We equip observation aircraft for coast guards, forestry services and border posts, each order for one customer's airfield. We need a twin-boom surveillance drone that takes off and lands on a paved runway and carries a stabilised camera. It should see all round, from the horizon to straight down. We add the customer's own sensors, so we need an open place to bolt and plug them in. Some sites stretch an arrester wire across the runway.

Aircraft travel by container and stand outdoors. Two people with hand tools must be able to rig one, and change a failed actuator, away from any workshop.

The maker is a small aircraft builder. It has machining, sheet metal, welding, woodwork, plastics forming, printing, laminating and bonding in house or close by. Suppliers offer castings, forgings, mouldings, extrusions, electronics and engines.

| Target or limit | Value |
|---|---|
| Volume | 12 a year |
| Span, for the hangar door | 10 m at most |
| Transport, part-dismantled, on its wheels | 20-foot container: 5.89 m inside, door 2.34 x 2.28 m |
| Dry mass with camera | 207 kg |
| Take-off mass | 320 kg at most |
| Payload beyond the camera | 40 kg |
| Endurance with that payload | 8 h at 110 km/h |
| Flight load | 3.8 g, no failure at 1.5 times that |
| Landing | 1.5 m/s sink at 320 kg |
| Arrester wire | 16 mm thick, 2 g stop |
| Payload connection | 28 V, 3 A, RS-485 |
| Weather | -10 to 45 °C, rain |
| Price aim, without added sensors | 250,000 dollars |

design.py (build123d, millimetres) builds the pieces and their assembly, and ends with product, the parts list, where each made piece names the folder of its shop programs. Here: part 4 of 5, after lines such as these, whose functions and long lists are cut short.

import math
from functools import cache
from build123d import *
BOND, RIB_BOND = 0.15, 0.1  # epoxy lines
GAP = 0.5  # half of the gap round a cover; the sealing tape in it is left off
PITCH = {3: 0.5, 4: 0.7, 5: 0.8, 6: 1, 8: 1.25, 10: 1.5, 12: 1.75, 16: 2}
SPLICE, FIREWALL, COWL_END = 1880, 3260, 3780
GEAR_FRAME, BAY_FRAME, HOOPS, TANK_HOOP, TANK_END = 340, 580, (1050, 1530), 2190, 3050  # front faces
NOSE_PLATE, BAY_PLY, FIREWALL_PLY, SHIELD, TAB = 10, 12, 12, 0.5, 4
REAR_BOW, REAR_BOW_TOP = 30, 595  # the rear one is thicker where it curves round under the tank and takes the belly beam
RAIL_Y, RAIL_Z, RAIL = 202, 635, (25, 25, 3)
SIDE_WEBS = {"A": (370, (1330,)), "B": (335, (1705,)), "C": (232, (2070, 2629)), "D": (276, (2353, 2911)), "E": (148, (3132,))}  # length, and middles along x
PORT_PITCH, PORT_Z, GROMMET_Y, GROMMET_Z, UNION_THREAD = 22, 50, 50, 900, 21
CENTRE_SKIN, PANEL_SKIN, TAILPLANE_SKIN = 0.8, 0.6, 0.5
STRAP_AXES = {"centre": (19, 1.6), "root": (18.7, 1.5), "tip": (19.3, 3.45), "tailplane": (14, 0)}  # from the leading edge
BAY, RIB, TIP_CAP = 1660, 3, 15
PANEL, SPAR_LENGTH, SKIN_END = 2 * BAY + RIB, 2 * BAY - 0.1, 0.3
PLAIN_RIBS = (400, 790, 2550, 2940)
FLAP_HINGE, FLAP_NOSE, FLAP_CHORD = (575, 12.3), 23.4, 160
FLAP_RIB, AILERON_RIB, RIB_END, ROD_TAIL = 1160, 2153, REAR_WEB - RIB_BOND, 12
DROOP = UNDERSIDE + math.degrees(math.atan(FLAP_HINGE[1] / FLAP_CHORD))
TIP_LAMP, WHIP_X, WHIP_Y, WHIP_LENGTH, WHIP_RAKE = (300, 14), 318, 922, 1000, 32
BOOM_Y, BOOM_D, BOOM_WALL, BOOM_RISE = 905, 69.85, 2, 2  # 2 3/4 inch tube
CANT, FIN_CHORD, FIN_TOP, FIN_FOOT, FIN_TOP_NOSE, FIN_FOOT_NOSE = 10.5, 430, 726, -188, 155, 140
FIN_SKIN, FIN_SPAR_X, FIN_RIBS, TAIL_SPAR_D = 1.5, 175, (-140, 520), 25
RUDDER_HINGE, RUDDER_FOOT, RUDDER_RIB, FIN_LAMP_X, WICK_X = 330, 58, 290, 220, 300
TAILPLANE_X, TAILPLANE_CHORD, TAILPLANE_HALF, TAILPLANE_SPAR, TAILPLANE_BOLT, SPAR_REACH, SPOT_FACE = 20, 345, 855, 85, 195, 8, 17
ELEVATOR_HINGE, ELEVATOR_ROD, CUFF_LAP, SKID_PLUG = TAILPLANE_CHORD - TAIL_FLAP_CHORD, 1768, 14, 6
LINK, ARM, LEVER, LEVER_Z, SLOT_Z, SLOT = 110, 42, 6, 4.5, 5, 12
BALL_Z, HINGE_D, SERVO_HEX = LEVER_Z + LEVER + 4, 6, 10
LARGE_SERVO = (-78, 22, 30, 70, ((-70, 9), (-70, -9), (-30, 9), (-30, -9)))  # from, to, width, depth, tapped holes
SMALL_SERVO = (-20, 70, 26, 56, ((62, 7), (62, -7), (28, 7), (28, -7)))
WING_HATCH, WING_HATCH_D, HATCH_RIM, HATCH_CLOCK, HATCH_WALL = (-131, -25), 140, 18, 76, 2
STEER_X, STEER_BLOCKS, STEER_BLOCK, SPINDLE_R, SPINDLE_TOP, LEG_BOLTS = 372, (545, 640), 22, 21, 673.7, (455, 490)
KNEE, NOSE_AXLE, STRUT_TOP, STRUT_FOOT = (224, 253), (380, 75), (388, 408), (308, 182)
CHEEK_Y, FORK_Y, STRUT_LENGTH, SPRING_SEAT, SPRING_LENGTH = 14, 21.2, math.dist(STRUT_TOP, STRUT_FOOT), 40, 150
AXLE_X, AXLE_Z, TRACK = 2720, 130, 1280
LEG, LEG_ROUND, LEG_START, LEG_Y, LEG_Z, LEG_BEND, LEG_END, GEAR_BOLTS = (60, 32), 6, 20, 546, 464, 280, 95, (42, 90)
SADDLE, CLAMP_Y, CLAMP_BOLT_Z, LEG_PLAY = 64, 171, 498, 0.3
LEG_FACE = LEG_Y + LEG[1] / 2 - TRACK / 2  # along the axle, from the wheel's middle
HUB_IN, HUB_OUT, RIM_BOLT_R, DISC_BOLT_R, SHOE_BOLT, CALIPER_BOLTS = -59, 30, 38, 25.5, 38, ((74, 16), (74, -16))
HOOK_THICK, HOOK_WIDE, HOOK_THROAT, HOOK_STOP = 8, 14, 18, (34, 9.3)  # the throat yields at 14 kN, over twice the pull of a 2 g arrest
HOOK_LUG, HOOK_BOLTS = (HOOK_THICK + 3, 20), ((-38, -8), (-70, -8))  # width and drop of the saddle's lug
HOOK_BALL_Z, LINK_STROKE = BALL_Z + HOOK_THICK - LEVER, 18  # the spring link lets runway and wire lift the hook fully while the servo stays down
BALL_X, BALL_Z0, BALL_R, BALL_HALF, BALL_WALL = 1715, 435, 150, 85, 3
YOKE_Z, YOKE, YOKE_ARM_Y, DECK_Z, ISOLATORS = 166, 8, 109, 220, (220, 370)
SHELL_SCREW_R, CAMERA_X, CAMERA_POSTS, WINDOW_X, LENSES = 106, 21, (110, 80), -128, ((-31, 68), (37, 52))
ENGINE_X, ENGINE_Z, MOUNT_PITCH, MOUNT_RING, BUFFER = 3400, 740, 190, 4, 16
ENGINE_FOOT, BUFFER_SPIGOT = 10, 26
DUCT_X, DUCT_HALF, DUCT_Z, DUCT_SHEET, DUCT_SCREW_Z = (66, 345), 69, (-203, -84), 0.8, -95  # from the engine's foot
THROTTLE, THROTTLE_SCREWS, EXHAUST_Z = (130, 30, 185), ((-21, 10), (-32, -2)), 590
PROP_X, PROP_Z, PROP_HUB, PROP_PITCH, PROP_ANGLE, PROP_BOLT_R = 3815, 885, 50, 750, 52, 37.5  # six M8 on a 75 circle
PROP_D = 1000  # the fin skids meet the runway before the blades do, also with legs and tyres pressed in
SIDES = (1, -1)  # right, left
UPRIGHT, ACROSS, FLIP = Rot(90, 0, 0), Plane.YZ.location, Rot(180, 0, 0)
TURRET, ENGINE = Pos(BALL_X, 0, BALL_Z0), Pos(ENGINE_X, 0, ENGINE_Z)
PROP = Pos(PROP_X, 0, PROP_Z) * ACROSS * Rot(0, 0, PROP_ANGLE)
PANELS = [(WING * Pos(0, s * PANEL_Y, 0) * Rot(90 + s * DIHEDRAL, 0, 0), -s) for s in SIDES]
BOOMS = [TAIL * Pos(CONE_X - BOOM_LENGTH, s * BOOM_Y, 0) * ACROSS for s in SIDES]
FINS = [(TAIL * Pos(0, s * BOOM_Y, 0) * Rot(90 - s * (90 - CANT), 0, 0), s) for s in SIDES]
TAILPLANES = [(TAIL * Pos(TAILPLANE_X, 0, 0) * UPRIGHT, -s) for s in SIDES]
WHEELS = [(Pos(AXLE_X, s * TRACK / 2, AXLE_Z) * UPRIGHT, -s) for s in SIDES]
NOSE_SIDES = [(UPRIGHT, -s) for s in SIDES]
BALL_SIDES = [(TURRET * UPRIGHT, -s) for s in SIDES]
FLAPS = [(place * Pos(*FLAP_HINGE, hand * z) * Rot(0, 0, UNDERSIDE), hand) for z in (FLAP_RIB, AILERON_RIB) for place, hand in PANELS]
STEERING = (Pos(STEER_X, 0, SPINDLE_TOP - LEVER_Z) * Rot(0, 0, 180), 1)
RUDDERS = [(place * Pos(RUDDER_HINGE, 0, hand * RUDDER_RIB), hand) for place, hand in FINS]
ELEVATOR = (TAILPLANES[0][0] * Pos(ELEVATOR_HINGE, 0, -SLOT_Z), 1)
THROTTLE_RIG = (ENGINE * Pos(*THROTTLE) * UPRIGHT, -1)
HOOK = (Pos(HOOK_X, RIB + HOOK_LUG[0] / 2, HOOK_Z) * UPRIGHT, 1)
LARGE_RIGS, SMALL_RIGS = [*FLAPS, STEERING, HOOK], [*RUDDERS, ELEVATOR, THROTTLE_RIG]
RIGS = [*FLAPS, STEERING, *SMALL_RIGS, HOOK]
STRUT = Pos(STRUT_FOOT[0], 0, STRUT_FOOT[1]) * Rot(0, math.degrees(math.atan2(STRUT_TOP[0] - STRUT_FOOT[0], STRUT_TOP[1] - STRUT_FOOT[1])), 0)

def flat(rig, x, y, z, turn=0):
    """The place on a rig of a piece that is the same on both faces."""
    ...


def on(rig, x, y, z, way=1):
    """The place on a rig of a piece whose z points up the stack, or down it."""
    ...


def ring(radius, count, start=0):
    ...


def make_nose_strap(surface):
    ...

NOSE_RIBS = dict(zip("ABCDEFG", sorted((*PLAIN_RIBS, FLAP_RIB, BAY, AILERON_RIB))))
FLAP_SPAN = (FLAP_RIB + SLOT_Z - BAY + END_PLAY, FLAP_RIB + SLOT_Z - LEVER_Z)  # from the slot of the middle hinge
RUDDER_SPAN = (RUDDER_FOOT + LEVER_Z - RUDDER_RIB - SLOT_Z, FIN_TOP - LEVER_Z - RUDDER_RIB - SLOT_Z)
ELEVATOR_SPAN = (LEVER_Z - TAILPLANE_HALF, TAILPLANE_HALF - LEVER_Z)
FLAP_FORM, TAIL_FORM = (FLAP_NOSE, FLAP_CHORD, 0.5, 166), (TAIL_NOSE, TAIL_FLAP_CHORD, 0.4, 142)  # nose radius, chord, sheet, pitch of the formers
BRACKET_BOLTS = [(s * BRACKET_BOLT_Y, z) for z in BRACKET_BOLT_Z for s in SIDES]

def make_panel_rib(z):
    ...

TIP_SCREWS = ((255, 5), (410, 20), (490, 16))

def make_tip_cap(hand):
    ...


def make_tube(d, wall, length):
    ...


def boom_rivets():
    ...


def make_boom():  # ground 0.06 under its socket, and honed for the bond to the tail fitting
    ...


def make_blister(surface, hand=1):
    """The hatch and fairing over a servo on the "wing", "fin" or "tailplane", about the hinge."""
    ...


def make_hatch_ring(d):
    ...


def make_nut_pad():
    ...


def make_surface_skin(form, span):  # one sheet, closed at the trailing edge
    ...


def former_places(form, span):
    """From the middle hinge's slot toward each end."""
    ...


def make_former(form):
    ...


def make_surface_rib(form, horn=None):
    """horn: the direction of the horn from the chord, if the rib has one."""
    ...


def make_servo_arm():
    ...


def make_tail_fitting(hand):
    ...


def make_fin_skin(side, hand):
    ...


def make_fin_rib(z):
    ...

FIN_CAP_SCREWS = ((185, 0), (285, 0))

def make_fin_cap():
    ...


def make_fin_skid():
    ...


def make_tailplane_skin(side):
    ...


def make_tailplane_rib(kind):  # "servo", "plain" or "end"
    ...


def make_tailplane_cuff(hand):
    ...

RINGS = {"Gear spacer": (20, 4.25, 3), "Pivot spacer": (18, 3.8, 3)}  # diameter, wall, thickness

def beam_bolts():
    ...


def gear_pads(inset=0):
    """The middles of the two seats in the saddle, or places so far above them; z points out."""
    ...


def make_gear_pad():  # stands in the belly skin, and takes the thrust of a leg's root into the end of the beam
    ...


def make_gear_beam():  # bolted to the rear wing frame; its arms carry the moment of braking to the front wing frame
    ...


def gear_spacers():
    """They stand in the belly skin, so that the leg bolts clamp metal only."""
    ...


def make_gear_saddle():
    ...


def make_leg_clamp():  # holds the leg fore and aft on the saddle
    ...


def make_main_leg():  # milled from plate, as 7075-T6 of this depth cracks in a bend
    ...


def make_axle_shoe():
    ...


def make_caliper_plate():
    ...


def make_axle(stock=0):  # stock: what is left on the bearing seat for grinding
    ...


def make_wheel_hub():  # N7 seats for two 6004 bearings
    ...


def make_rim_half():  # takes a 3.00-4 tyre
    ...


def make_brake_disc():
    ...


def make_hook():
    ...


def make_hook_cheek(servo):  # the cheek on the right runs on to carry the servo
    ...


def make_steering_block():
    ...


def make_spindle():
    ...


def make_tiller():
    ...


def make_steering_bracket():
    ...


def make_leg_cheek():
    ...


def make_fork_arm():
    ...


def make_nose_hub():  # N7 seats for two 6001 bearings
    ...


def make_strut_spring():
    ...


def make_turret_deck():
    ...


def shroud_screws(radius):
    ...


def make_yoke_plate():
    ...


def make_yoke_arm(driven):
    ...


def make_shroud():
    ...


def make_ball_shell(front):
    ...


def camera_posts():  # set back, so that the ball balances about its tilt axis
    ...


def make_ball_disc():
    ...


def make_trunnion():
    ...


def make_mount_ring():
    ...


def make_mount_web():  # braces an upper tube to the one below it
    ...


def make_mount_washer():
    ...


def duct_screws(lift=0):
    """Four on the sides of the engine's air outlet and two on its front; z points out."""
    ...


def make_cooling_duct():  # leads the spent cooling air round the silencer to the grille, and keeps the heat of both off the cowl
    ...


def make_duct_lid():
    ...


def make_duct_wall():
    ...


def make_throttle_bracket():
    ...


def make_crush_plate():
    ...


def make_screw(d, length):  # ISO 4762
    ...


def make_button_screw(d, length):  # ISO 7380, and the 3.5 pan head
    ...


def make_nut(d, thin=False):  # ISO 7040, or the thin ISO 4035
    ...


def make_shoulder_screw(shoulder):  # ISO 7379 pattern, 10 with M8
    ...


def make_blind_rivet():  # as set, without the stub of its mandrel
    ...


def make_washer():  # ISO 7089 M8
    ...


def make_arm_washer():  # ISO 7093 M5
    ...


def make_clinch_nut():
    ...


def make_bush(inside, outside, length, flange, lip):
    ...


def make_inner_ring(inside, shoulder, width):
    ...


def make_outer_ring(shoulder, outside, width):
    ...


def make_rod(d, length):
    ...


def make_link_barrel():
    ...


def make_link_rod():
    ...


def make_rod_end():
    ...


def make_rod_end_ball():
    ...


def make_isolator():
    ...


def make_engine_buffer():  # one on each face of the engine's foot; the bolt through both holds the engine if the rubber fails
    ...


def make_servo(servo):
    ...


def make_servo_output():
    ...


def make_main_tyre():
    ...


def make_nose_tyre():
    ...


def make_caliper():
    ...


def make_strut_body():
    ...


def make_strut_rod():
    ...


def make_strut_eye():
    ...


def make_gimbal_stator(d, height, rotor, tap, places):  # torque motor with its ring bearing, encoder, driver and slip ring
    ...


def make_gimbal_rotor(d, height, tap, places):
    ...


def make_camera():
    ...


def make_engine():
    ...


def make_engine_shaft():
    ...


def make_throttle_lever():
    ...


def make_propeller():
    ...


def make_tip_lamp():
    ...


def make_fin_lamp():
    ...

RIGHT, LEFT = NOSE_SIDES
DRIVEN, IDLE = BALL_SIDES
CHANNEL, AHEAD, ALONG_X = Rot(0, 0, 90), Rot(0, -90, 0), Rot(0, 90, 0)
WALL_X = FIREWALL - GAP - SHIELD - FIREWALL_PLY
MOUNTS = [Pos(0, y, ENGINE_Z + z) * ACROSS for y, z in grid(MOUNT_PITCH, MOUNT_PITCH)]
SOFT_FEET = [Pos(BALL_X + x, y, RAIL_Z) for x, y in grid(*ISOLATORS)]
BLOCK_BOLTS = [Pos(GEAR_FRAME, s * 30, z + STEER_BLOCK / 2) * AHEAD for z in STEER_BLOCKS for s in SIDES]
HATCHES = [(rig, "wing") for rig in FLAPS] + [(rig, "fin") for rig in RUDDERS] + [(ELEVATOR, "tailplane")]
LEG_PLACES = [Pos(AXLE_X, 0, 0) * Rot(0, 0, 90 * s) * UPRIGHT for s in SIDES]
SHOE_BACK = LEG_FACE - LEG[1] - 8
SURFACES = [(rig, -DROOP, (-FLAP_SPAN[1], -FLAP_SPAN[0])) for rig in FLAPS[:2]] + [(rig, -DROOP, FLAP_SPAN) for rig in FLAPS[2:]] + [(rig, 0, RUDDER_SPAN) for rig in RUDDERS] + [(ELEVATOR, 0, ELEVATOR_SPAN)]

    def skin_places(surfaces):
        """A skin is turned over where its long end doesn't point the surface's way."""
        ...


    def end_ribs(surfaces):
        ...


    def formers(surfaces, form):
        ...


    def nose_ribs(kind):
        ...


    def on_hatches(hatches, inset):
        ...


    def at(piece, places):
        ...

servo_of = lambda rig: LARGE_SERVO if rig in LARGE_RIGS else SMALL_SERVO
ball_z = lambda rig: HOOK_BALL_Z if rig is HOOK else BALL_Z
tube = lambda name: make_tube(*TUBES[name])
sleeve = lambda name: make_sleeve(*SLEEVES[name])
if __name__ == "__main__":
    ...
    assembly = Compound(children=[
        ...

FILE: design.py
        *at(make_panel_rib(PLAIN_RIBS[1]), [flat(p, 0, 0, PLAIN_RIBS[1]) for p in PANELS]),  # Wing rib B
        *at(make_panel_rib(FLAP_RIB), [flat(p, 0, 0, FLAP_RIB + RIB / 2) for p in PANELS]),  # Flap servo rib
        *at(make_panel_rib(BAY), [flat(p, 0, 0, BAY + RIB / 2) for p in PANELS]),  # Middle rib
        *at(make_panel_rib(AILERON_RIB), [flat(p, 0, 0, AILERON_RIB + RIB / 2) for p in PANELS]),  # Aileron servo rib
        *at(make_panel_rib(PLAIN_RIBS[2]), [flat(p, 0, 0, PLAIN_RIBS[2]) for p in PANELS]),  # Wing rib C
        *at(make_panel_rib(PLAIN_RIBS[3]), [flat(p, 0, 0, PLAIN_RIBS[3]) for p in PANELS]),  # Wing rib D
        *at(make_panel_rib(2 * BAY), [flat(p, 0, 0, 2 * BAY + RIB / 2) for p in PANELS]),  # Tip rib
        *nose_ribs("A"),  # Nose rib A
        *nose_ribs("B"),  # Nose rib B
        *nose_ribs("C"),  # Nose rib C
        *nose_ribs("D"),  # Nose rib D
        *nose_ribs("E"),  # Nose rib E
        *nose_ribs("F"),  # Nose rib F
        *nose_ribs("G"),  # Nose rib G
        flat(PANELS[0], 0, 0, PANEL) * make_tip_cap(-1),  # Right tip cap-1
        flat(PANELS[1], 0, 0, PANEL) * make_tip_cap(1),  # Left tip cap-1
        *at(make_screw(3, 14), [on(p, x, y, PANEL + TIP_CAP - 5) for p in PANELS for x, y in TIP_SCREWS]),  # Tip screw
        on(PANELS[0], *TIP_LAMP, PANEL + TIP_CAP) * make_tip_lamp(),  # Right tip lamp-1
        on(PANELS[1], *TIP_LAMP, PANEL + TIP_CAP) * make_tip_lamp(),  # Left tip lamp-1
        *at(tube("Wing hinge rod"), [on(p, *FLAP_HINGE, -ROD_TAIL) for p in PANELS]),  # Wing hinge rod
        *at(make_hatch_ring(WING_HATCH_D), [flat(rig, WING_HATCH[0], PANEL_SKIN + 0.1 - FLAP_NOSE, WING_HATCH[1]) * UPRIGHT * Rot(0, 0, HATCH_CLOCK * rig[1]) for rig in FLAPS]),  # Hatch ring
        *at(make_blister("wing", -1), [place for place, hand in FLAPS[::2]]),  # Right wing blister
        *at(make_blister("wing", 1), [place for place, hand in FLAPS[1::2]]),  # Left wing blister
        *at(make_button_screw(4, 8), on_hatches(HATCHES[:4], -0.1 - HATCH_WALL)),  # Wing blister screw
        # control surfaces: flaps, ailerons, rudders, elevator
        *at(make_surface_skin(FLAP_FORM, FLAP_SPAN), skin_places(SURFACES[:4])),  # Flap skin
        *at(make_surface_rib(FLAP_FORM), end_ribs(SURFACES[:4])),  # Flap end rib
        *at(make_surface_rib(FLAP_FORM, DROOP - 90), [flat(rig, 0, 0, LEVER_Z + LEVER / 2, -DROOP) for rig in FLAPS]),  # Flap horn
        *at(make_former(FLAP_FORM), formers(SURFACES[:4], FLAP_FORM)),  # Flap former
        *at(make_surface_skin(TAIL_FORM, RUDDER_SPAN), skin_places(SURFACES[4:6])),  # Rudder skin
        *at(make_surface_skin(TAIL_FORM, ELEVATOR_SPAN), skin_places(SURFACES[6:])),  # Elevator skin
        *at(make_surface_rib(TAIL_FORM), end_ribs(SURFACES[4:])),  # Tail end rib
        *at(make_surface_rib(TAIL_FORM, -90), [flat(rig, 0, 0, LEVER_Z + LEVER / 2) for rig in (*RUDDERS, ELEVATOR)]),  # Tail horn
        *at(make_former(TAIL_FORM), formers(SURFACES[4:], TAIL_FORM)),  # Tail former
        *at(make_bush(6, 8, 6, 12, 1), [on(rig, 0, 0, z, way) for rig, _, ends in SURFACES for z, way in ((SLOT_Z + ends[0], -1), (LEVER_Z, -1), (SLOT_Z + ends[1], 1))]),  # Hinge bush
        # servos and pushrods: flaps, ailerons, steering, rudders, elevator, throttle
        *at(make_servo(LARGE_SERVO), [on(rig, -LINK, 0, 0) for rig in LARGE_RIGS]),  # Large servo
        *at(make_servo_output(), [on(rig, -LINK, 0, 0) for rig in LARGE_RIGS]),  # Large servo output
        *at(make_servo(SMALL_SERVO), [on(rig, -LINK, 0, 0) for rig in SMALL_RIGS]),  # Small servo
        *at(make_servo_output(), [on(rig, -LINK, 0, 0) for rig in SMALL_RIGS]),  # Small servo output
        *at(make_screw(4, 10), [on(rig, x - LINK, y, RIB) for rig in RIGS for x, y in servo_of(rig)[4]]),  # Servo screw
        *at(make_servo_arm(), [flat(rig, -LINK, 0, LEVER_Z + LEVER / 2) for rig in RIGS]),  # Servo arm
        *at(make_arm_washer(), [on(rig, -LINK, 0, LEVER_Z + LEVER) for rig in RIGS]),  # Arm washer
        *at(make_button_screw(5, 10), [on(rig, -LINK, 0, LEVER_Z + LEVER + 1.2) for rig in RIGS]),  # Arm screw
        *at(make_rod_end(), [flat(rig, x, -ARM, ball_z(rig), turn) for rig in RIGS for x, turn in ((-LINK, 0), (0, 180))]),  # Rod end
        *at(make_rod_end_ball(), [flat(rig, x, -ARM, ball_z(rig)) for rig in RIGS for x in (-LINK, 0)]),  # Rod end ball
        *at(make_rod(5, LINK - 35), [flat(rig, -17.5, -ARM, BALL_Z) * ALONG_X for rig in RIGS[:-1]]),  # Pushrod
        flat(HOOK, 0, -ARM, HOOK_BALL_Z) * ALONG_X * make_link_barrel(),  # Hook link barrel-1
        flat(HOOK, 0, -ARM, HOOK_BALL_Z) * ALONG_X * make_link_rod(),  # Hook link rod-1
        *at(make_tube(10, 2.35, 1), [on(HOOK, -LINK, -ARM, LEVER_Z + LEVER + z) for z in range(HOOK_THICK - LEVER)]),  # Link washer
        *at(make_screw(5, 25), [on(rig, x, -ARM, ball_z(rig) + 4) for rig in RIGS for x in (-LINK, 0)]),  # Link bolt
        *at(make_nut(5), [on(rig, x, -ARM, LEVER_Z, -1) for rig in RIGS for x in (-LINK, 0)]),  # Link nut
        # booms, fins and tailplane
        *at(make_boom(), BOOMS),  # Boom
        *at(make_blind_rivet(), [b * p for b in BOOMS for p in boom_rivets()]),  # Boom rivet
        FINS[0][0] * make_tail_fitting(1),  # Right tail fitting-1
        FINS[1][0] * make_tail_fitting(-1),  # Left tail fitting-1
        FINS[0][0] * make_fin_skin(1, 1),  # Right fin outer skin-1
        FINS[0][0] * make_fin_skin(-1, 1),  # Right fin inner skin-1
        FINS[1][0] * make_fin_skin(1, -1),  # Left fin outer skin-1
        FINS[1][0] * make_fin_skin(-1, -1),  # Left fin inner skin-1
        *at(tube("Fin spar"), [on(f, FIN_SPAR_X, 0, FIN_RIBS[0] - 3) for f in FINS]),  # Fin spar
        *at(make_fin_rib(FIN_RIBS[0]), [flat(f, 0, 0, FIN_RIBS[0] + RIB / 2) for f in FINS]),  # Fin foot rib
        *at(make_fin_rib(RUDDER_FOOT), [flat(f, 0, 0, RUDDER_FOOT + RIB / 2) for f in FINS]),  # Fin root rib
        *at(make_fin_rib(RUDDER_RIB), [flat(f, 0, 0, RUDDER_RIB + RIB / 2) for f in FINS]),  # Fin servo rib
        *at(make_fin_rib(FIN_RIBS[1]), [flat(f, 0, 0, FIN_RIBS[1] + RIB / 2) for f in FINS]),  # Fin upper rib
        *at(make_fin_rib(FIN_TOP - RIB), [flat(f, 0, 0, FIN_TOP - RIB / 2) for f in FINS]),  # Fin top rib
        *at(make_fin_cap(), [on(f, 0, 0, FIN_TOP) for f in FINS]),  # Fin cap
        *at(make_button_screw(3, 12), [on(f, x, y, FIN_TOP + 8) for f in FINS for x, y in FIN_CAP_SCREWS]),  # Fin cap screw
        *at(make_fin_lamp(), [on(f, FIN_LAMP_X, 0, FIN_TOP + 8) for f in FINS]),  # Fin lamp
        *at(make_fin_skid(), [on(f, 0, 0, FIN_FOOT) for f in FINS]),  # Fin skid
        *at(make_rod(5, 105), [on(f, WICK_X, 0, FIN_FOOT + SKID_PLUG) for f in FINS]),  # Static wick
        *at(tube("Rudder hinge rod"), [on(f, RUDDER_HINGE, 0, FIN_FOOT + SKID_PLUG) for f in FINS]),  # Rudder hinge rod
        RUDDERS[0][0] * make_blister("fin", 1),  # Right fin blister-1
        RUDDERS[1][0] * make_blister("fin", -1),  # Left fin blister-1
        TAILPLANES[0][0] * make_tailplane_skin(1),  # Tailplane upper skin-1
        TAILPLANES[0][0] * make_tailplane_skin(-1),  # Tailplane lower skin-1
        flat(TAILPLANES[0], *STRAP_AXES["tailplane"], 0, 100) * make_nose_strap("tailplane"),  # Tailplane nose strap-1
        on(TAILPLANES[0], TAILPLANE_SPAR, 0, -BOOM_Y - SPAR_REACH) * tube("Tailplane spar"),  # Tailplane spar-1
        *at(sleeve("Spar plug"), [on(t, TAILPLANE_SPAR, 0, BOOM_Y + SPAR_REACH, -1) for t in TAILPLANES]),  # Spar plug
        flat(ELEVATOR, -ELEVATOR_HINGE, 0, RIB / 2) * make_tailplane_rib("servo"),  # Tailplane servo rib-1
        *at(make_tailplane_rib("plain"), [flat(t, 0, 0, TAILPLANE_HALF / 2) for t in TAILPLANES]),  # Tailplane rib
        *at(make_tailplane_rib("end"), [flat(t, 0, 0, TAILPLANE_HALF - RIB / 2) for t in TAILPLANES]),  # Tailplane end rib
        *at(make_clinch_nut(), [on(t, TAILPLANE_BOLT, 0, TAILPLANE_HALF - RIB, -1) for t in TAILPLANES]),  # Clinch nut
        on(TAILPLANES[0], 0, 0, 0) * make_tailplane_cuff(1),  # Right tailplane cuff-1
        on(TAILPLANES[1], 0, 0, 0) * make_tailplane_cuff(-1),  # Left tailplane cuff-1
        *at(sleeve("Tailplane spacer"), [on(t, TAILPLANE_BOLT, 0, TAILPLANE_HALF) for t in TAILPLANES]),  # Tailplane spacer
        on(TAILPLANES[0], ELEVATOR_HINGE, 0, -ELEVATOR_ROD / 2) * tube("Elevator hinge rod"),  # Elevator hinge rod-1
        ELEVATOR[0] * make_blister("tailplane"),  # Tailplane blister-1
        *at(make_nut_pad(), on_hatches(HATCHES[4:6], FIN_SKIN + BOND) + on_hatches(HATCHES[6:], TAILPLANE_SKIN + BOND)),  # Nut pad
        *at(make_button_screw(4, 8), on_hatches(HATCHES[4:], -0.1 - HATCH_WALL)),  # Tail blister screw
        *at(make_screw(6, 25), [on(t, TAILPLANE_SPAR, 0, BOOM_Y + SPOT_FACE) for t in TAILPLANES]),  # Tailplane front bolt
        *at(make_screw(6, 80), [on(t, TAILPLANE_BOLT, 0, BOOM_Y + SPOT_FACE) for t in TAILPLANES]),  # Tailplane rear bolt
        # main gear
        Pos(AXLE_X, 0, 0) * make_gear_beam(),  # Belly beam-1
        *at(make_screw(10, 45), [p * Pos(0, 0, REAR_BOW) for p in beam_bolts()]),  # Beam bolt
        *at(make_tube(*RINGS["Gear spacer"]), gear_spacers()),  # Gear spacer
        *at(make_gear_pad(), gear_pads()),  # Gear pad
        LEG_PLACES[0] * make_gear_saddle(),  # Leg saddle-1
        *at(make_main_leg(), LEG_PLACES),  # Main leg
        *at(make_screw(10, 75), [Pos(AXLE_X, s * y, LEG_Z - LEG[1] / 2) * FLIP for s in SIDES for y in GEAR_BOLTS]),  # Leg bolt
        *at(make_leg_clamp(), [Pos(AXLE_X, s * CLAMP_Y, CLAMP_BOLT_Z) * UPRIGHT for s in SIDES]),  # Leg stirrup
        *at(make_screw(8, 110), [Pos(AXLE_X - 50, s * CLAMP_Y, CLAMP_BOLT_Z) * AHEAD for s in SIDES]),  # Stirrup bolt
        *at(make_nut(8), [Pos(AXLE_X + 50, s * CLAMP_Y, CLAMP_BOLT_Z) * ALONG_X for s in SIDES]),  # Stirrup nut
        flat(HOOK, 0, 0, LEVER_Z + HOOK_THICK / 2) * make_hook(),  # Arrester hook-1
        on(HOOK, 0, 0, LEVER_Z, -1) * make_bush(10, 12, 9, 18, 1),  # Hook bush-1
        HOOK[0] * make_hook_cheek(True),  # Hook bracket-1
        on(HOOK, 0, 0, RIB + HOOK_LUG[0]) * make_hook_cheek(False),  # Hook cheek-1
        on(HOOK, 0, 0, -3) * make_shoulder_screw(20),  # Hook pivot-1
        on(HOOK, 0, 0, 0, -1) * make_tube(*RINGS["Pivot spacer"]),  # Pivot spacer-1
        on(HOOK, 0, 0, -3, -1) * make_nut(8),  # Pivot nut-1
        on(HOOK, *HOOK_STOP, RIB) * sleeve("Hook stop"),  # Hook stop-1
        *at(make_screw(6, 25), [on(HOOK, x, y, 2 * RIB + HOOK_LUG[0]) for x, y in (*HOOK_BOLTS, HOOK_STOP)]),  # Hook bolt
        *at(make_nut(6), [on(HOOK, x, y, 0, -1) for x, y in (*HOOK_BOLTS, HOOK_STOP)]),  # Hook nut
        *at(make_axle_shoe(), [on(w, 0, 0, SHOE_BACK) * Rot(0, 0, 90 * w[1]) for w in WHEELS]),  # Axle shoe
        *at(make_button_screw(8, 55), [on(w, 0, SHOE_BOLT, LEG_FACE + 5) for w in WHEELS]),  # Shoe bolt
        *at(make_nut(8), [on(w, 0, SHOE_BOLT, SHOE_BACK, -1) for w in WHEELS]),  # Shoe nut
        *at(make_caliper_plate(), [flat(w, 0, 0, LEG_FACE + 2.5) for w in WHEELS]),  # Caliper plate
        *at(make_caliper(), [on(w, 0, 0, LEG_FACE + 5) for w in WHEELS]),  # Brake caliper
        *at(make_screw(6, 16), [on(w, x, y, LEG_FACE, -1) for w in WHEELS for x, y in CALIPER_BOLTS]),  # Caliper bolt
        *at(make_axle(), [on(w, 0, 0, 0) for w in WHEELS]),  # Main axle
        *at(make_nut(16), [on(w, 0, 0, z, way) for w in WHEELS for z, way in ((SHOE_BACK, -1), (HUB_OUT, 1))]),  # Axle nut
        *at(make_inner_ring(20, 27, 12), [on(w, 0, 0, z) for w in WHEELS for z in (HUB_IN, HUB_OUT - 12)]),  # Main bearing inner
        *at(make_outer_ring(27, 42, 12), [on(w, 0, 0, z) for w in WHEELS for z in (HUB_IN, HUB_OUT - 12)]),  # Main bearing outer
        *at(sleeve("Hub spacer"), [on(w, 0, 0, HUB_IN + 12) for w in WHEELS]),  # Hub spacer
        *at(make_wheel_hub(), [on(w, 0, 0, 0) for w in WHEELS]),  # Wheel hub
        *at(make_rim_half(), [on(w, 0, 0, 0, s) for w in WHEELS for s in SIDES]),  # Rim half
        *at(make_main_tyre(), [on(w, 0, 0, 0) for w in WHEELS]),  # Main tyre
        *at(make_screw(6, 25), [on(w, x, y, 9) for w in WHEELS for x, y in ring(RIM_BOLT_R, 6)]),  # Rim bolt
        *at(make_nut(6), [on(w, x, y, -9, -1) for w in WHEELS for x, y in ring(RIM_BOLT_R, 6)]),  # Rim nut
        *at(make_brake_disc(), [on(w, 0, 0, HUB_IN, -1) for w in WHEELS]),  # Brake disc
        *at(make_button_screw(4, 12), [on(w, x, y, HUB_IN - 3, -1) for w in WHEELS for x, y in ring(DISC_BOLT_R, 4)]),  # Disc screw
        # nose gear
        *at(make_steering_block(), [Pos(STEER_X, 0, z) for z in STEER_BLOCKS]),  # Steering block
        *at(make_washer(), BLOCK_BOLTS),  # Block washer
        *at(make_screw(8, 25), [p * Pos(0, 0, 1.6) for p in BLOCK_BOLTS]),  # Block bolt
        *at(make_bush(25, 28, 21.5, 35, 1.5), [Pos(STEER_X, 0, STEER_BLOCKS[0]) * FLIP, Pos(STEER_X, 0, STEER_BLOCKS[1] + STEER_BLOCK)]),  # Steering bush
        Pos(STEER_X, 0, 0) * make_spindle(),  # Steering spindle-1
        on(STEERING, 0, 0, LEVER_Z, -1) * sleeve("Steering collar"),  # Steering collar-1
        on(STEERING, 0, 0, LEVER_Z) * make_tiller(),  # Steering horn-1
        *at(make_screw(5, 16), [on(STEERING, x, y, LEVER_Z + LEVER) for x, y in ring(7, 3, 90)]),  # Horn screw
        STEERING[0] * make_steering_bracket(),  # Steering bracket-1
        *at(make_arm_washer(), [Pos(BAY_FRAME + BAY_PLY, y, z) * ALONG_X for y, z in BRACKET_BOLTS]),  # Bracket washer
        *at(make_screw(5, 25), [Pos(BAY_FRAME + BAY_PLY + 1.2, y, z) * ALONG_X for y, z in BRACKET_BOLTS]),  # Bracket bolt
        *at(make_nut(5), [Pos(BAY_FRAME - RIB, y, z) * AHEAD for y, z in BRACKET_BOLTS]),  # Bracket nut
        *at(make_leg_cheek(), [flat(s, 0, 0, CHEEK_Y + 3) for s in NOSE_SIDES]),  # Nose leg cheek
        *at(make_screw(8, 50), [on(LEFT, x, z, CHEEK_Y + 6) for x, z in ((STEER_X, LEG_BOLTS[0]), (STEER_X, LEG_BOLTS[1]), STRUT_TOP)]),  # Cheek bolt

        *at(make_nut(8), [on(RIGHT, x, z, CHEEK_Y + 6) for x, z in ((STEER_X, LEG_BOLTS[0]), (STEER_X, LEG_BOLTS[1]), STRUT_TOP)]),  # Cheek nut
        *at(make_bush(16, 18, 12, 24, 1), [on(s, *KNEE, CHEEK_Y + 6) for s in NOSE_SIDES]),  # Knee bush
        on(LEFT, *KNEE, -FORK_Y) * sleeve("Knee sleeve"),  # Knee sleeve-1
        *at(make_fork_arm(), [flat(s, 0, 0, FORK_Y + 3) for s in NOSE_SIDES]),  # Fork arm
        *at(make_screw(12, 70), [on(LEFT, x, z, FORK_Y + 6) for x, z in (KNEE, NOSE_AXLE)]),  # Fork bolt
        *at(make_nut(12), [on(RIGHT, x, z, FORK_Y + 6) for x, z in (KNEE, NOSE_AXLE)]),  # Fork nut
        on(LEFT, *STRUT_FOOT, FORK_Y + 6) * make_screw(8, 65),  # Strut bolt-1
        on(RIGHT, *STRUT_FOOT, FORK_Y + 6) * make_nut(8),  # Strut nut-1
        STRUT * make_strut_body(),  # Damper body-1
        STRUT * make_strut_rod(),  # Damper rod-1
        STRUT * make_strut_eye(),  # Damper eye-1
        STRUT * Pos(0, 0, SPRING_SEAT) * make_strut_spring(),  # Strut spring-1
        *at(sleeve("Fork spacer"), [on(s, *NOSE_AXLE, 16) for s in NOSE_SIDES]),  # Fork spacer
        on(LEFT, *NOSE_AXLE, -8) * sleeve("Nose hub spacer"),  # Nose hub spacer-1
        *at(make_inner_ring(12, 17.1, 8), [*[on(s, *NOSE_AXLE, 8) for s in NOSE_SIDES], on(IDLE, 0, 0, YOKE_ARM_Y)]),  # Small bearing inner
        *at(make_outer_ring(17.1, 28, 8), [*[on(s, *NOSE_AXLE, 8) for s in NOSE_SIDES], on(IDLE, 0, 0, YOKE_ARM_Y)]),  # Small bearing outer
        on(LEFT, *NOSE_AXLE, 0) * make_nose_hub(),  # Nose hub-1
        on(LEFT, *NOSE_AXLE, 0) * make_nose_tyre(),  # Nose tyre-1
        # camera ball
        *at(make_isolator(), SOFT_FEET),  # Isolator
        *at(make_nut(6), [p * Pos(0, 0, -RAIL[2]) * FLIP for p in SOFT_FEET] + [p * Pos(0, 0, 24) for p in SOFT_FEET]),  # Isolator nut
        TURRET * Pos(0, 0, DECK_Z) * make_turret_deck(),  # Camera deck-1
        TURRET * Pos(0, 0, DECK_Z) * make_gimbal_stator(120, 40, 80, 5, ring(50, 6)),  # Pan stator-1
        TURRET * Pos(0, 0, YOKE_Z + YOKE) * make_gimbal_rotor(80, 25.9, 5, ring(32, 4, 45)),  # Pan rotor-1
        *at(make_screw(5, 12), [TURRET * Pos(x, y, DECK_Z + 4) for x, y in ring(50, 6)]),  # Deck screw
        TURRET * make_yoke_plate(),  # Yoke plate-1
        *at(make_screw(5, 16), [TURRET * Pos(x, y, YOKE_Z) * FLIP for x, y in ring(32, 4, 45)]),  # Pan screw
        flat(DRIVEN, 0, 0, YOKE_ARM_Y + YOKE / 2) * make_yoke_arm(True),  # Drive yoke arm-1
        flat(IDLE, 0, 0, YOKE_ARM_Y + YOKE / 2) * make_yoke_arm(False),  # Idler yoke arm-1
        *at(make_screw(4, 16), [TURRET * Pos(x, s * (YOKE_ARM_Y + YOKE / 2), YOKE_Z + YOKE) for s in SIDES for x in (-25, 25)] + [on(DRIVEN, x, y, YOKE_ARM_Y + YOKE) for x, y in ring(29, 4, 45)]),  # Yoke screw
        *at(make_shroud(), [TURRET, TURRET * Rot(0, 0, 180)]),  # Yoke shroud
        *at(make_button_screw(4, 10), [TURRET * p for p in shroud_screws(BALL_R)]),  # Shroud screw
        on(DRIVEN, 0, 0, YOKE_ARM_Y) * make_gimbal_stator(72, 21, 46, 4, ring(29, 4, 45)),  # Tilt stator-1
        on(DRIVEN, 0, 0, BALL_HALF) * make_gimbal_rotor(46, 13.4, 4, ring(17, 4, 45)),  # Tilt rotor-1
        on(IDLE, 0, 0, BALL_HALF) * make_trunnion(),  # Trunnion-1
        *at(make_ball_disc(), [flat(s, 0, 0, BALL_HALF - 2) for s in BALL_SIDES]),  # Ball disc
        *at(make_screw(4, 12), [on(s, x, y, BALL_HALF - 4, -1) for s in BALL_SIDES for x, y in ring(17, 4, 45)]),  # Tilt screw
        TURRET * make_camera(),  # Camera-1
        *at(make_button_screw(4, 12), [on(s, x, y, BALL_HALF) for s in BALL_SIDES for x, y in camera_posts()]),  # Camera screw
        TURRET * make_ball_shell(True),  # Front ball shell-1
        TURRET * Rot(0, 0, 180) * make_ball_shell(False),  # Rear ball shell-1
        *at(make_button_screw(3.5, 13), [on(s, x, y, BALL_HALF) for s in BALL_SIDES for x, y in ring(SHELL_SCREW_R, 4, 45)]),  # Shell screw
        TURRET * Pos(WINDOW_X, LENSES[0][0], 0) * AHEAD * make_rod(LENSES[0][1], 3),  # Thermal window-1
        TURRET * Pos(WINDOW_X, LENSES[1][0], 0) * AHEAD * make_rod(LENSES[1][1], 3),  # Daylight window-1
        # engine and propeller
        *at(make_mount_ring(), [Pos(x, 0, ENGINE_Z) * ACROSS for x in (FIREWALL - GAP, ENGINE_X - BUFFER - MOUNT_RING)]),  # Mount ring
        *at(tube("Mount tube"), [m * Pos(0, 0, FIREWALL - GAP + MOUNT_RING) for m in MOUNTS]),  # Mount tube
        *at(make_mount_web(), [Pos((FIREWALL - GAP + ENGINE_X - BUFFER) / 2, s * MOUNT_PITCH / 2, ENGINE_Z) * UPRIGHT for s in SIDES]),  # Mount web
        *at(make_mount_washer(), [m * Pos(0, 0, x) for x in (ENGINE_X + ENGINE_FOOT + BUFFER, WALL_X - MOUNT_RING) for m in MOUNTS]),  # Mount washer
        *at(make_nut(8), [m * Pos(0, 0, WALL_X - MOUNT_RING) * FLIP for m in MOUNTS]),  # Mount nut
        *at(make_engine_buffer(), [m * face for face in (Pos(0, 0, ENGINE_X) * FLIP, Pos(0, 0, ENGINE_X + ENGINE_FOOT)) for m in MOUNTS]),  # Engine buffer
        *at(sleeve("Buffer sleeve"), [m * Pos(0, 0, ENGINE_X - BUFFER) for m in MOUNTS]),  # Buffer sleeve
        *at(make_screw(8, 200), [m * Pos(0, 0, ENGINE_X + ENGINE_FOOT + BUFFER + MOUNT_RING) for m in MOUNTS]),  # Engine bolt
        ENGINE * make_engine(),  # Engine-1
        ENGINE * make_cooling_duct(),  # Cooling duct-1
        ENGINE * Pos(0, 0, DUCT_Z[1]) * make_duct_lid(),  # Duct lid-1
        ENGINE * Pos(DUCT_X[0], 0, 0) * ACROSS * make_duct_wall(),  # Duct wall-1
        *at(make_screw(4, 8), [ENGINE * p for p in duct_screws(DUCT_SHEET)]),  # Duct screw
        PROP * make_engine_shaft(),  # Engine shaft-1
        on(THROTTLE_RIG, 0, 0, 0) * make_throttle_lever(),  # Throttle lever-1
        flat(THROTTLE_RIG, 0, 0, RIB / 2) * make_throttle_bracket(),  # Throttle bracket-1
        *at(make_screw(4, 10), [on(THROTTLE_RIG, x, y, RIB) for x, y in THROTTLE_SCREWS]),  # Throttle screw
        PROP * make_propeller(),  # Propeller-1
        PROP * Pos(0, 0, PROP_HUB) * make_crush_plate(),  # Crush plate-1
        *at(make_screw(8, 70), [PROP * Pos(x, y, PROP_HUB + 6) for x, y in ring(PROP_BOLT_R, 6)]),  # Propeller bolt
    ])

    # ------------------------------------------------------------ what the pieces are
    GREY, DARK, PRIMER, BARE, BLACK, STEEL = "#8f969a paint", "#4a4f54 paint", "#9aa36a paint", "aluminium", "black plastic", "stainless steel"
    AL, STRONG, SOFT_AL, STAINLESS = "aluminium 6061-T6", "aluminium 7075-T6", "aluminium 5052-H32", "stainless steel 304"

    def made(material, finish, names):
        return {name: {"folder": name.lower().replace(" ", "_"), "material": material, "finish": finish} for name in names.split(", ")}

    def pair(names):
        return ", ".join(f"{side} {name}" for name in names.split(", ") for side in ("Right", "Left"))

    def standard(sizes):
        return {name: {"bought": size, "finish": STEEL} for size, names in sizes.items() for name in names.split(", ")}

    def unit(name, material, finish, grams, *threads):
        return {"bought": name, "material": material, "finish": finish, "grams": grams, "threads": [t for group in threads for t in group]}

    def thread(d, z0, z1, *places, male=False):
        places = [p if isinstance(p, Location) else Pos(*p) for p in places or [Pos()]]
        return [{"male": male, "d": d, "pitch": PITCH[d], "from": (p * Pos(0, 0, z0)).position, "to": (p * Pos(0, 0, z1)).position} for p in places]

    STUD = thread(12, 0, -14, male=True)
    LARGE = "sealed brushless servo actuator 28 V, 16 N m, steel gears 320:1, absolute encoder, RS-485"
    SMALL = "sealed brushless servo actuator 28 V, 10 N m, steel gears 280:1, absolute encoder, RS-485"
    MOTOR = "air-cooled Wankel petrol motor 30 kW with cooling fan and shroud, 1.7:1 reduction gear, silencer and 28 V 1 kW starter-generator"
    PAN = "gimbal torque motor 28 V, 2.5 N m, with ring bearing, encoder, driver and slip ring"
    TILT = "gimbal torque motor 28 V, 1 N m, with ring bearing, encoder, driver and slip ring"
    DAMPER, ROD_END = "oil damper 240 between eyes, stroke 22, with spring seat", "female rod end M5, bore 5, slim neck"
    SPRING_LINK = "damped override link M5, 75 long, pulls out 18 against 60 to 110 N"
    pieces = {
        **made("PC", GREY, pair("front shell, rear shell, cowl, fin outer skin, fin inner skin, tip cap") + ", Front hatch, Sensor panel, Dorsal cover, Cowl top"),
        **made(AL, GREY, pair("centre upper skin, centre lower skin, panel upper skin, panel lower skin, panel rear spar") + ", Centre nose strap, Panel nose strap, Rigging cover"),
        **made(AL, GREY, "Flap skin, Rudder skin, Elevator skin, Tailplane upper skin, Tailplane lower skin, Tailplane nose strap"),
        **made(AL, BARE, pair("nose girder") + ", Girder cleat, Centre root rib, Centre stringer, Long stringer, Short stringer, Rigging hatch ring, " + ", ".join(f"Side web {kind}" for kind in SIDE_WEBS)),
        **made(STRONG, BARE, "Nose frame, Payload rail, Servo arm"),
        **made("plywood", "plywood", "Main shear web, Rear shear web, Flap former, Tail former, " + ", ".join(f"Nose rib {kind}" for kind in NOSE_RIBS)),
        **made("spruce", "spruce", "Trailing edge strip"),
        **made("rubber NBR", "black rubber", "Tank pad"),
        **made("foam", "black rubber", "Tank cushion"),
        **made(STAINLESS, STEEL, "Cooling duct, Duct lid, Duct wall, Buffer sleeve, Mount washer, Gear spacer, Gear pad, Pivot spacer, Hook stop, Boom nut plate"),
        **made("PA12", GREY, pair("cowl bulge, wing blister, fin blister, tailplane cuff") + ", Nose cap, Lamp fairing, Air scoop, Boom fairing, Tailplane blister, Fin cap, Fin skid"),
        **made("PA12", GREY, "Yoke shroud, Front ball shell, Rear ball shell"),
        **made("plywood", "plywood", "Bay frame, Front hoop, Rear hoop, Splice bulkhead, Tank frame, Rear bulkhead, Firewall, Centre rib"),
        **made("plywood", "plywood", "Wing rib A, Wing rib B, Wing rib C, Wing rib D, Fin foot rib, Fin upper rib, Tailplane rib"),
        **made(AL, BARE, pair("sill, longeron") + ", Cowl tab, Hatch ring, Nut pad, Battery tray, Avionics tray, Rear tray, Wing tray, Camera deck, Throttle bracket, Crush plate"),
        **made(AL, BARE, "Root rib, Flap servo rib, Middle rib, Aileron servo rib, Tip rib, Fin root rib, Fin servo rib, Fin top rib, Tailplane servo rib, Tailplane end rib"),
        **made(AL, BARE, "Spar plug, Tailplane spacer, Steering block, Steering collar, Steering horn"),
        **made(AL, BARE, "Flap end rib, Flap horn, Tail end rib, Tail horn, Wheel hub, Rim half, Nose hub, Hub spacer, Nose hub spacer, Fork spacer"),
        **made(AL, BARE, "Yoke plate, Drive yoke arm, Idler yoke arm, Ball disc, Trunnion"),
        **made(AL, GREY, pair("tail fitting") + ", Boom, Boom socket, Cowl grille, Axle shoe"),
        **made(STRONG, BARE, "Front wing frame, Rear wing frame, Wing joiner, Inner boom rib, Outer boom rib, Fin spar, Tailplane spar, Belly beam, Nose leg cheek, Fork arm, Caliper plate"),
        **made(STRONG, PRIMER, "Centre spar, Centre rear spar, Panel spar, Upper spar cap, Lower spar cap"),
        **made(STRONG, DARK, "Main leg, Leg saddle, Leg stirrup"),
        **made(SOFT_AL, BARE, "Front cover tab, Rear cover tab, Seam tab A, Seam tab B, Seam tab C, Sensor panel tab, Steering bracket"),
        **made(STAINLESS, STEEL, "Hatch strip, Vent pipe, Fire shield, Wing hinge rod, Rudder hinge rod, Elevator hinge rod, Rear pin, Brake disc, Knee sleeve"),
        **made("wear steel 450 HB", DARK, "Arrester hook, Hook bracket, Hook cheek"),
        **made("alloy steel 42CrMo4", "zinc steel", "Main axle, Steering spindle"),
        **made("structural steel S355", "black paint", "Mount ring, Mount tube, Mount web, Trim weight"),
        **made("spring steel", "blackened steel", "Strut spring"),
        **made("HDPE", "white plastic", "Fuel tank"),
        **made("FR4", "green plastic", "Power board, Wing board"),
        **standard({  # grade A4-80; screws that have no lock nut go in with thread locker
            "ISO4762 M3x6": "Board screw", "ISO4762 M3x14": "Tip screw", "ISO4762 M4x8": "Unit screw, Duct screw", "ISO4762 M4x10": "Servo screw, Throttle screw", "ISO4762 M4x12": "Tilt screw, Girder bolt", "ISO4762 M4x16": "Yoke screw, Rail screw",
            "ISO4762 M5x12": "Deck screw", "ISO4762 M5x16": "Horn screw, Pan screw", "ISO4762 M5x25": "Link bolt, Bracket bolt",
            "ISO4762 M6x12": "Battery bolt, Tray screw", "ISO4762 M6x16": "Caliper bolt, Cleat screw", "ISO4762 M6x25": "Tailplane front bolt, Rim bolt, Hook bolt, Cleat bolt", "ISO4762 M6x80": "Tailplane rear bolt",
            "ISO4762 M8x25": "Block bolt", "ISO4762 M8x50": "Cheek bolt", "ISO4762 M8x65": "Strut bolt, Trim bolt",
            "ISO4762 M8x70": "Propeller bolt", "ISO4762 M8x110": "Stirrup bolt", "ISO4762 M8x200": "Engine bolt",
            "ISO4762 M10x20": "Joiner bolt", "ISO4762 M10x25": "Rigging bolt", "ISO4762 M10x75": "Leg bolt", "ISO4762 M12x70": "Fork bolt",
            "ISO7380 M3x12": "Fin cap screw", "ISO7380 M4x8": "Cowl screw, Cover screw, Seam screw, Rigging cover screw, Wing blister screw, Tail blister screw", "ISO7380 M4x10": "Hatch screw, Shroud screw",
            "ISO7380 M4x12": "Disc screw, Camera screw", "ISO7380 M5x10": "Arm screw", "ISO7380 M8x55": "Shoe bolt", "TAPPING 3.5x13": "Shell screw",
            "ISO10511 M4": "Girder nut", "ISO7040 M5": "Link nut, Bracket nut", "ISO7040 M6": "Hook nut, Rim nut, Isolator nut", "ISO7040 M8": "Stirrup nut, Cheek nut, Strut nut, Mount nut, Shoe nut, Trim nut, Pivot nut",
            "ISO7040 M10": "Spar nut", "ISO7040 M12": "Fork nut", "ISO7040 M16": "Axle nut", "ISO4035 M12": "Switch nut, Aerial nut, Whip nut, Union nut",
            "ISO7089 M5": "Link washer", "ISO7089 M8": "Block washer, Trim washer", "CLINCH M6": "Clinch nut, Battery nut, Tray nut", "STANDOFF M3x10": "Standoff", "ROD M5x75": "Pushrod",
            "BEARING 6004": "Main bearing inner, Main bearing outer", "BEARING 6001": "Small bearing inner, Small bearing outer"}),
        **{name: {"bought": f"ISO4762 M10x{length}", "material": "alloy steel 12.9", "finish": "zinc steel"} for name, length in (("Spar bolt", 35), ("Beam bolt", 45))},  # zinc flake, tightened to 30 N m; thread locker in the beam
        "Hinge bush": unit("flanged plain bush 6 x 8 x 6, flange 12, plastic", "acetal (POM)", BLACK, 0.3),
        "Hook bush": unit("flanged plain bush 10 x 12 x 9, flange 18, wrapped bronze", "phosphor bronze", "bronze", 4),
        "Hook pivot": unit("shoulder screw 10 x 20, M8, ISO 7379, 12.9", "alloy steel 12.9", "blackened steel", 27, thread(8, 0, -13, male=True)),
        "Boom bolt": unit("close-tolerance shoulder bolt 10 g6, grip 92, M8, 12.9", "alloy steel 12.9", "zinc steel", 71, thread(8, 0, -13, male=True)),
        "Boom rivet": unit("blind rivet 4 x 10, dome, aluminium, grip 5 to 6.5", "aluminium", GREY, 0.8) | {"set": True},
        **dict.fromkeys(("Arm washer", "Bracket washer"), unit("large washer M5, 15 across, ISO 7093", "stainless steel", STEEL, 1.5)),
        "Hook link barrel": unit(SPRING_LINK, "steel", STEEL, 42, thread(5, -82, 17.5 - LINK, male=True)),
        "Hook link rod": unit(SPRING_LINK, "steel", "chrome", 11, thread(5, -28, -17.5, male=True)),
        "Fuel union": unit("bulkhead union M12 for 8 mm fuel hose", "stainless steel", STEEL, 34, thread(12, 0, UNION_THREAD, male=True)),
        "Filler seal": unit("closed-cell NBR sealing ring 70 x 90 x 18", "foam", "black rubber", 6),
        "Drain valve": unit("push-in fuel drain valve with NBR seal, for a 12 hole", "aluminium", BARE, 20),
        "Knee bush": unit("flanged plain bush 16 x 18 x 12, flange 24, plastic", "acetal (POM)", BLACK, 1.2),
        "Steering bush": unit("flanged plain bush 25 x 28 x 21.5, flange 35, plastic", "acetal (POM)", BLACK, 4.6),
        "Rod end": unit(ROD_END, "steel", "zinc steel", 12, thread(5, 27, 16, ACROSS)),
        "Rod end ball": unit(ROD_END, "bearing steel", "chrome", 4),
        **dict.fromkeys(("Aerial washer", "Whip washer"), unit("sealing washer 13 x 28 x 4, EPDM on a steel back", "rubber", "black rubber", 6)),
        "Grommet": unit("firewall grommet 16 in a 22 hole", "silicone", "black rubber", 3),
        "Isolator": unit("vibration mount 20 x 20, two M6 studs", "rubber", "black rubber", 18, thread(6, 0, -13, male=True), thread(6, 20, 33, male=True)),
        "Engine buffer": unit("half of a through-bolted engine mount, 42 x 16, bore 16, 60 Shore A", "rubber", "black rubber", 25),
        "Large servo": unit(LARGE, "aluminium", "black paint", 635, thread(4, 0, -9, *LARGE_SERVO[4])),
        "Large servo output": unit(LARGE, "steel", STEEL, 15, thread(5, 10.3, -1)),
        "Small servo": unit(SMALL, "aluminium", "black paint", 375, thread(4, 0, -9, *SMALL_SERVO[4])),
        "Small servo output": unit(SMALL, "steel", STEEL, 15, thread(5, 10.3, -1)),
        "Main tyre": unit("pneumatic tyre 3.00-4, 6 ply, with inner tube, 260 x 85", "rubber", "black rubber", 1200),
        "Nose tyre": unit("cushion tyre 150 x 36 for a 106 rim", "rubber", "black rubber", 300),
        "Brake caliper": unit("hydraulic disc brake caliper, two pistons", "aluminium", DARK, 160, thread(6, 0, 13, *CALIPER_BOLTS)),
        "Brake actuator": unit("electro-hydraulic brake actuator 28 V 40 W with reservoir, RS-485 and a loop-through socket", "aluminium", BARE, 900),
        "Damper body": unit(DAMPER, "steel", STEEL, 230),
        "Damper rod": unit(DAMPER, "steel", "chrome", 50, thread(8, SPRING_SEAT, SPRING_SEAT - 18, male=True)),
        "Damper eye": unit("screw-on damper eye M8 with spring seat, bore 8", "steel", STEEL, 110, thread(8, SPRING_SEAT, SPRING_SEAT - 20)),
        "Pan stator": unit(PAN, "aluminium", "black paint", 1300, thread(5, 0, -9, *ring(50, 6))),
        "Pan rotor": unit(PAN, "steel", STEEL, 600, thread(5, 0, 9, *ring(32, 4, 45))),
        "Tilt stator": unit(TILT, "aluminium", "black paint", 300, thread(4, 0, -9, *ring(29, 4, 45))),
        "Tilt rotor": unit(TILT, "steel", STEEL, 130, thread(4, 0, 9, *ring(17, 4, 45))),
        "Camera": unit("daylight zoom and thermal camera block 28 V 30 W, with rate gyros, stabilising controller and desiccant", "aluminium", "black paint", 3750, *[thread(4, s * (BALL_HALF - 4), s * (BALL_HALF - 14), *[UPRIGHT * Pos(x, y) for x, y in camera_posts()]) for s in SIDES]),
        "Thermal window": unit("germanium window 68 x 3", "glass", "#1c2226 plastic", 58),
        "Daylight window": unit("coated glass window 52 x 3", "glass", "clear", 16),
        "Engine": unit(MOTOR, "aluminium", BARE, 28000, thread(4, 0, 9, *[Pos(THROTTLE[0] + a, THROTTLE[1], THROTTLE[2] + b) * UPRIGHT for a, b in THROTTLE_SCREWS]), thread(4, 0, -9, *duct_screws())),
        "Engine shaft": unit(MOTOR, "steel", "blackened steel", 1700, thread(8, 0, -18, *ring(PROP_BOLT_R, 6))),
        "Throttle lever": unit(MOTOR, "steel", "zinc steel", 45),
        "Propeller": unit(f"two-blade carbon pusher propeller {PROP_D} x {PROP_PITCH}", "carbon fibre", "#24282e paint", 1750),
        "Fuel pump": unit("petrol pump 28 V 30 W with filter and shut-off valve", "aluminium", BARE, 600),
        "Filler cap": unit("flush fuel cap with expanding NBR seal, for a 44 neck", "aluminium", GREY, 110),
        "Tank breather": unit("push-in tank breather with roll-over valve and NBR seal", "acetal (POM)", BLACK, 20),
        "Fuel pickup": unit("push-in fuel pickup with 1.5 litre collector pot, flap valves, level sender and NBR seal", "acetal (POM)", BLACK, 380),
        "Battery": unit("lithium iron phosphate battery 25.6 V 50 Ah with protection, thermistor, 30 A breaker and master relay", "aluminium", "#27406b paint", 12000),
        "Flight computer": unit("autopilot 28 V 10 W with inertial sensors, air data, two satellite receivers and four isolated, biased RS-485 ports", "aluminium", "black paint", 600),
        "Command radio": unit("command link radio 28 V 25 W", "aluminium", BARE, 600),
        "Video transmitter": unit("video transmitter 28 V 40 W", "aluminium", BARE, 600),
        "Transponder": unit("air traffic transponder 28 V 15 W", "aluminium", "black paint", 450),
        "Engine controller": unit("engine controller 28 V with ignition, pump output and 30 A generator regulator", "aluminium", "black paint", 800),
        "Backup receiver": unit("backup command receiver 28 V 5 W", "aluminium", BARE, 400),
        "Switch": unit("sealed locking toggle switch 28 V 5 A", "steel", STEEL, 30, thread(12, 0, 11, male=True)),
        "Air data probe": unit("pitot-static probe 200 long", "stainless steel", STEEL, 110),
        "Landing lamp": unit("LED landing lamp 28 V 10 W, 36 across", "aluminium", "#fff2d8 plastic", 45),
        "Right tip lamp": unit("green LED navigation lamp 28 V 3 W", "PC", "#1f9a4a plastic", 70, STUD),
        "Left tip lamp": unit("red LED navigation lamp 28 V 3 W", "PC", "#c0281e plastic", 70, STUD),
        "Fin lamp": unit("white LED beacon lamp 28 V 2 W", "PC", "white plastic", 25),
        "Spare satellite aerial": unit("GNSS aerial 90 x 56, stud mount", "ASA", BLACK, 110, STUD),
        "Satellite aerial": unit("multi-band GNSS aerial 240 x 110, stud mount", "ASA", BLACK, 600, STUD),
        "Command aerial": unit("omnidirectional link aerial 50 x 190, stud mount", "ASA", "#b9bfc4 paint", 280, STUD),
        "Video aerial": unit("omnidirectional link aerial 48 x 168, stud mount", "ASA", GREY, 240, STUD),
        "Blade aerial": unit("transponder blade aerial, stud mount", "ASA", GREY, 70, STUD),
        "Rod aerial": unit("rod aerial 300, stud mount", "stainless steel", STEEL, 90, STUD),
        "Whip aerial": unit("raked whip aerial 1000, stud mount", "stainless steel", DARK, 140, STUD),
        "Static wick": unit("static discharger 5 x 105", "PA6", BLACK, 4),
    }

    # ------------------------------------------------------------ what moves
    def some(names, k=0, each=1):
        """The copies of the named pieces that belong to the k-th of several like assemblies."""
        return [f"{name}-{k * each + i + 1}" for name in names.split(", ") for i in range(each)]

    def point(rig, x=0, y=0, z=0):
        return flat(rig, x, y, z).position

    def way(rig, x=0, y=0, z=0):
        return point(rig, x, y, z) - point(rig)

    def hinge(name, base, moves, centre, axis, span=None):
        return {"name": name, "type": "hinge", "on": base, "moves": moves, "at": centre, "axis": axis, **({"range": span} if span else {})}

    def surface_parts(k):
        """Skin, formers, ribs and bushes of the k-th control surface."""
        family, j, form = ("Flap", k, FLAP_FORM) if k < 4 else ("Tail", k - 4, TAIL_FORM)
        skin = f"Flap skin-{k + 1}" if k < 4 else f"Rudder skin-{j + 1}" if k < 6 else "Elevator skin-1"
        before, with_these = [len(formers(SURFACES[k - j:end], form)) for end in (k, k + 1)]
        first, last = some(f"{family} end rib", j, 2)
        return skin, some(f"{family} former", 0, with_these)[before:], [first, f"{family} horn-{j + 1}", last], some("Hinge bush", k, 3)

    def servo_parts(k):
        size, rigs = ("Large", LARGE_RIGS) if RIGS[k] in LARGE_RIGS else ("Small", SMALL_RIGS)
        return some(f"{size} servo, {size} servo output", rigs.index(RIGS[k]))

    X, Y, Z = Vector(1, 0, 0), Vector(0, 1, 0), Vector(0, 0, 1)
    HANDS = ("Right", "Left")
    CONTROLS = {"right flap": (0, 30), "left flap": (0, 30), "right aileron": (-20, 20), "left aileron": (-20, 20), "nose steering": (-30, 30),
                "right rudder": (-25, 25), "left rudder": (-25, 25), "elevator": (-25, 25), "throttle": (-40, 40), "hook": (0, 24)}
    bodies = {"airframe": []}  # with the main legs, which spring 25 in a landing
    for k, name in enumerate(n for n in CONTROLS if n not in ("nose steering", "throttle", "hook")):
        skin, inner_ribs, ribs, bushes = surface_parts(k)
        bodies[name] = [skin, *inner_ribs, *ribs, *bushes]
    bodies |= {
        "nose steering": some("Steering spindle, Steering collar, Steering horn") + some("Nose leg cheek, Knee bush", 0, 2) + some("Horn screw, Cheek bolt, Cheek nut", 0, 3),
        "nose fork": some("Fork arm, Fork bolt, Fork nut, Fork spacer, Small bearing inner", 0, 2) + some("Strut bolt, Strut nut, Nose hub spacer, Knee sleeve"),
        "damper": ["Damper body-1"],
        "damper rod": some("Damper rod, Damper eye, Strut spring"),
        "nose wheel": some("Nose hub, Nose tyre") + some("Small bearing outer", 0, 2),
        "throttle": ["Throttle lever-1"],
        "hook": some("Arrester hook, Hook bush"),
        "propeller": some("Engine shaft, Propeller, Crush plate") + some("Propeller bolt", 0, 6),
        "camera yoke": some("Pan rotor, Yoke plate, Drive yoke arm, Idler yoke arm, Tilt stator") + some("Yoke shroud", 0, 2) + some("Pan screw, Shroud screw", 0, 4) + some("Yoke screw", 0, 8) + ["Small bearing outer-3"],
        "camera ball": some("Tilt rotor, Trunnion, Camera, Front ball shell, Rear ball shell, Thermal window, Daylight window") + some("Ball disc", 0, 2) + some("Tilt screw, Camera screw, Shell screw", 0, 8) + ["Small bearing inner-3"],
    }
    joints, loops, drives = [], [], []
    for k, (rig, (name, span)) in enumerate(zip(RIGS, CONTROLS.items())):
        axis = way(rig, z=1)
        axis *= math.copysign(1, axis.Y + axis.Z)
        bodies[name] += some("Rod end ball, Link bolt, Link nut", 2 * k + 1)
        bodies[f"{name} arm"] = [servo_parts(k)[1], *some("Servo arm, Arm washer, Arm screw", k), *some("Rod end ball, Link bolt, Link nut", 2 * k)]
        bodies[f"{name} rod"] = ["Hook link barrel-1", *some("Rod end", 2 * k)] if rig is HOOK else some("Pushrod", k) + some("Rod end", k, 2)
        joints += [hinge(name, "airframe", name, point(rig), axis, span) | ({"after": {"hook link": 0}} if rig is HOOK else {}),
                   hinge(f"{name} servo", "airframe", f"{name} arm", point(rig, -LINK), axis),
                   hinge(f"{name} rod", f"{name} arm", f"{name} rod", point(rig, -LINK, -ARM, ball_z(rig)), axis)]
        loops.insert(0, {"between": ["hook link" if rig is HOOK else f"{name} rod", name], "at": point(rig, 0, -ARM, ball_z(rig)), "axis": axis})
        drives.append({"joint": name, "by": servo_parts(k), "rated": 16 if rig in LARGE_RIGS else 10, "peak": 26 if rig in LARGE_RIGS else 16, "speed": 100})
    bodies["hook arm"] += some("Link washer", 0, 2)
    bodies["hook link"] = ["Hook link rod-1", f"Rod end-{2 * len(RIGS)}"]
    HOOK_DOWN = CONTROLS["hook"][1]
    LINK_PULL = ARM * math.sin(math.radians(HOOK_DOWN))  # the hook meets its stop before the link bottoms
    joints.append({"name": "hook link", "type": "slide", "on": "hook rod", "moves": "hook link", "at": point(HOOK, -LINK / 2, -ARM, HOOK_BALL_Z), "axis": X, "range": (0, LINK_PULL), "after": {"hook servo": HOOK_DOWN}})
    for k, side in enumerate(("right wheel", "left wheel")):
        bodies[side] = some("Wheel hub, Main tyre, Brake disc", k) + some("Rim half, Main bearing outer", k, 2) + some("Disc screw", k, 4) + some("Rim bolt, Rim nut", k, 6)
        joints.append(hinge(side, "airframe", side, point(WHEELS[k]), Y))
    STRUT_RIG = (STRUT, 1)
    joints += [
        hinge("nose suspension", "nose steering", "nose fork", point(LEFT, *KNEE), -Y, (0, 12)),
        hinge("damper eye", "nose steering", "damper", point(LEFT, *STRUT_TOP), Y),
        {"name": "damper stroke", "type": "slide", "on": "damper", "moves": "damper rod", "at": point(STRUT_RIG, z=110), "axis": way(STRUT_RIG, z=1)},
        hinge("nose wheel", "nose fork", "nose wheel", point(LEFT, *NOSE_AXLE), Y),
        hinge("propeller", "airframe", "propeller", PROP.position, X),
        hinge("camera pan", "airframe", "camera yoke", (TURRET * Pos(0, 0, DECK_Z - 30)).position, Z),
        hinge("camera tilt", "camera yoke", "camera ball", TURRET.position, Y, (-110, 10)),
    ]
    loops.insert(1, {"between": ["damper rod", "nose fork"], "at": STRUT.position, "axis": Y})
    drives += [
        {"joint": "propeller", "by": ["Engine-1", "Engine shaft-1"], "rated": 64, "peak": 75, "speed": 27000},
        {"joint": "camera pan", "by": ["Pan stator-1", "Pan rotor-1"], "rated": 2.5, "peak": 6, "speed": 60},
        {"joint": "camera tilt", "by": ["Tilt stator-1", "Tilt rotor-1"], "rated": 1, "peak": 2, "speed": 60},
    ]

    # ------------------------------------------------------------ how it goes together
    joins = []

    def put(copies, source=None, travel=60, **joined):
        """A step of the order, from one direction or along a list of moves; glue=, press= or weld= names what its copies are joined to."""
        copies = copies.split(", ") if isinstance(copies, str) else copies
        for kind, others in joined.items():
            joins.extend([a, b, kind] for a in copies for b in (others.split(", ") if isinstance(others, str) else others))
        return {"put": copies, **({"path": source} if isinstance(source, list) else {"from": source, "travel": travel} if source else {})}

    def group(name, steps, source, travel):
        return [{"group": name, "steps": steps}, put(f"@{name}", source, travel)]

    def radial(name, places, sense=1, first=0):
        return [put(some(name, first + k), way((p, sense), z=1), 20) for k, p in enumerate(places)]

    def fit_servo(k):
        along = way(RIGS[k], z=1)
        return [put(servo_parts(k), -along, 15), put(some("Servo screw", k, 4), along, 20), put(some("Servo arm", k), along, 15, press=servo_parts(k)[1:]),
                put(some("Arm washer", k), along, 15), put(some("Arm screw", k), along, 15)]

    def fit_pushrod(k):
        along, aft, rod = way(RIGS[k], z=1), way(RIGS[k], x=1), some("Hook link barrel, Hook link rod") if RIGS[k] is HOOK else some("Pushrod", k)
        ends = [put(some("Rod end, Rod end ball", 2 * k + i), aft * s, 20) for i, s in enumerate((-1, 1))]
        return [*group(f"pushrod {k + 1}", [put(rod), *ends], along, 15), put(some("Link bolt", k, 2), along, 28), put(some("Link nut", k, 2), [-along * 11.1, way(RIGS[k], y=-20)])]

    def fit_surface(k):
        (rig, turn, ends), (skin, inner_ribs, ribs, bushes) = SURFACES[k], surface_parts(k)
        along, ahead, places = way(rig, z=1), way(rig, *ring(1, 1, 180 + turn)[0]), former_places(FLAP_FORM if k < 4 else TAIL_FORM, ends)
        steps = [put(skin), *group(f"horn {k + 1}", [put(ribs[1], glue=skin), put(bushes[1], -along, 10, press=ribs[1])], ahead, 150)]
        steps += [put(former, along * math.copysign(1, z), abs(ends[z > 0] - z) + 10, glue=skin) for former, z in zip(inner_ribs, places)]
        steps += [step for i, s in ((0, -1), (2, 1)) for step in (put(ribs[i], along * s, 20, glue=skin), put(bushes[i], along * s, 10, press=ribs[i]))]
        return group(f"control surface {k + 1}", steps, way(rig, x=1), 80)
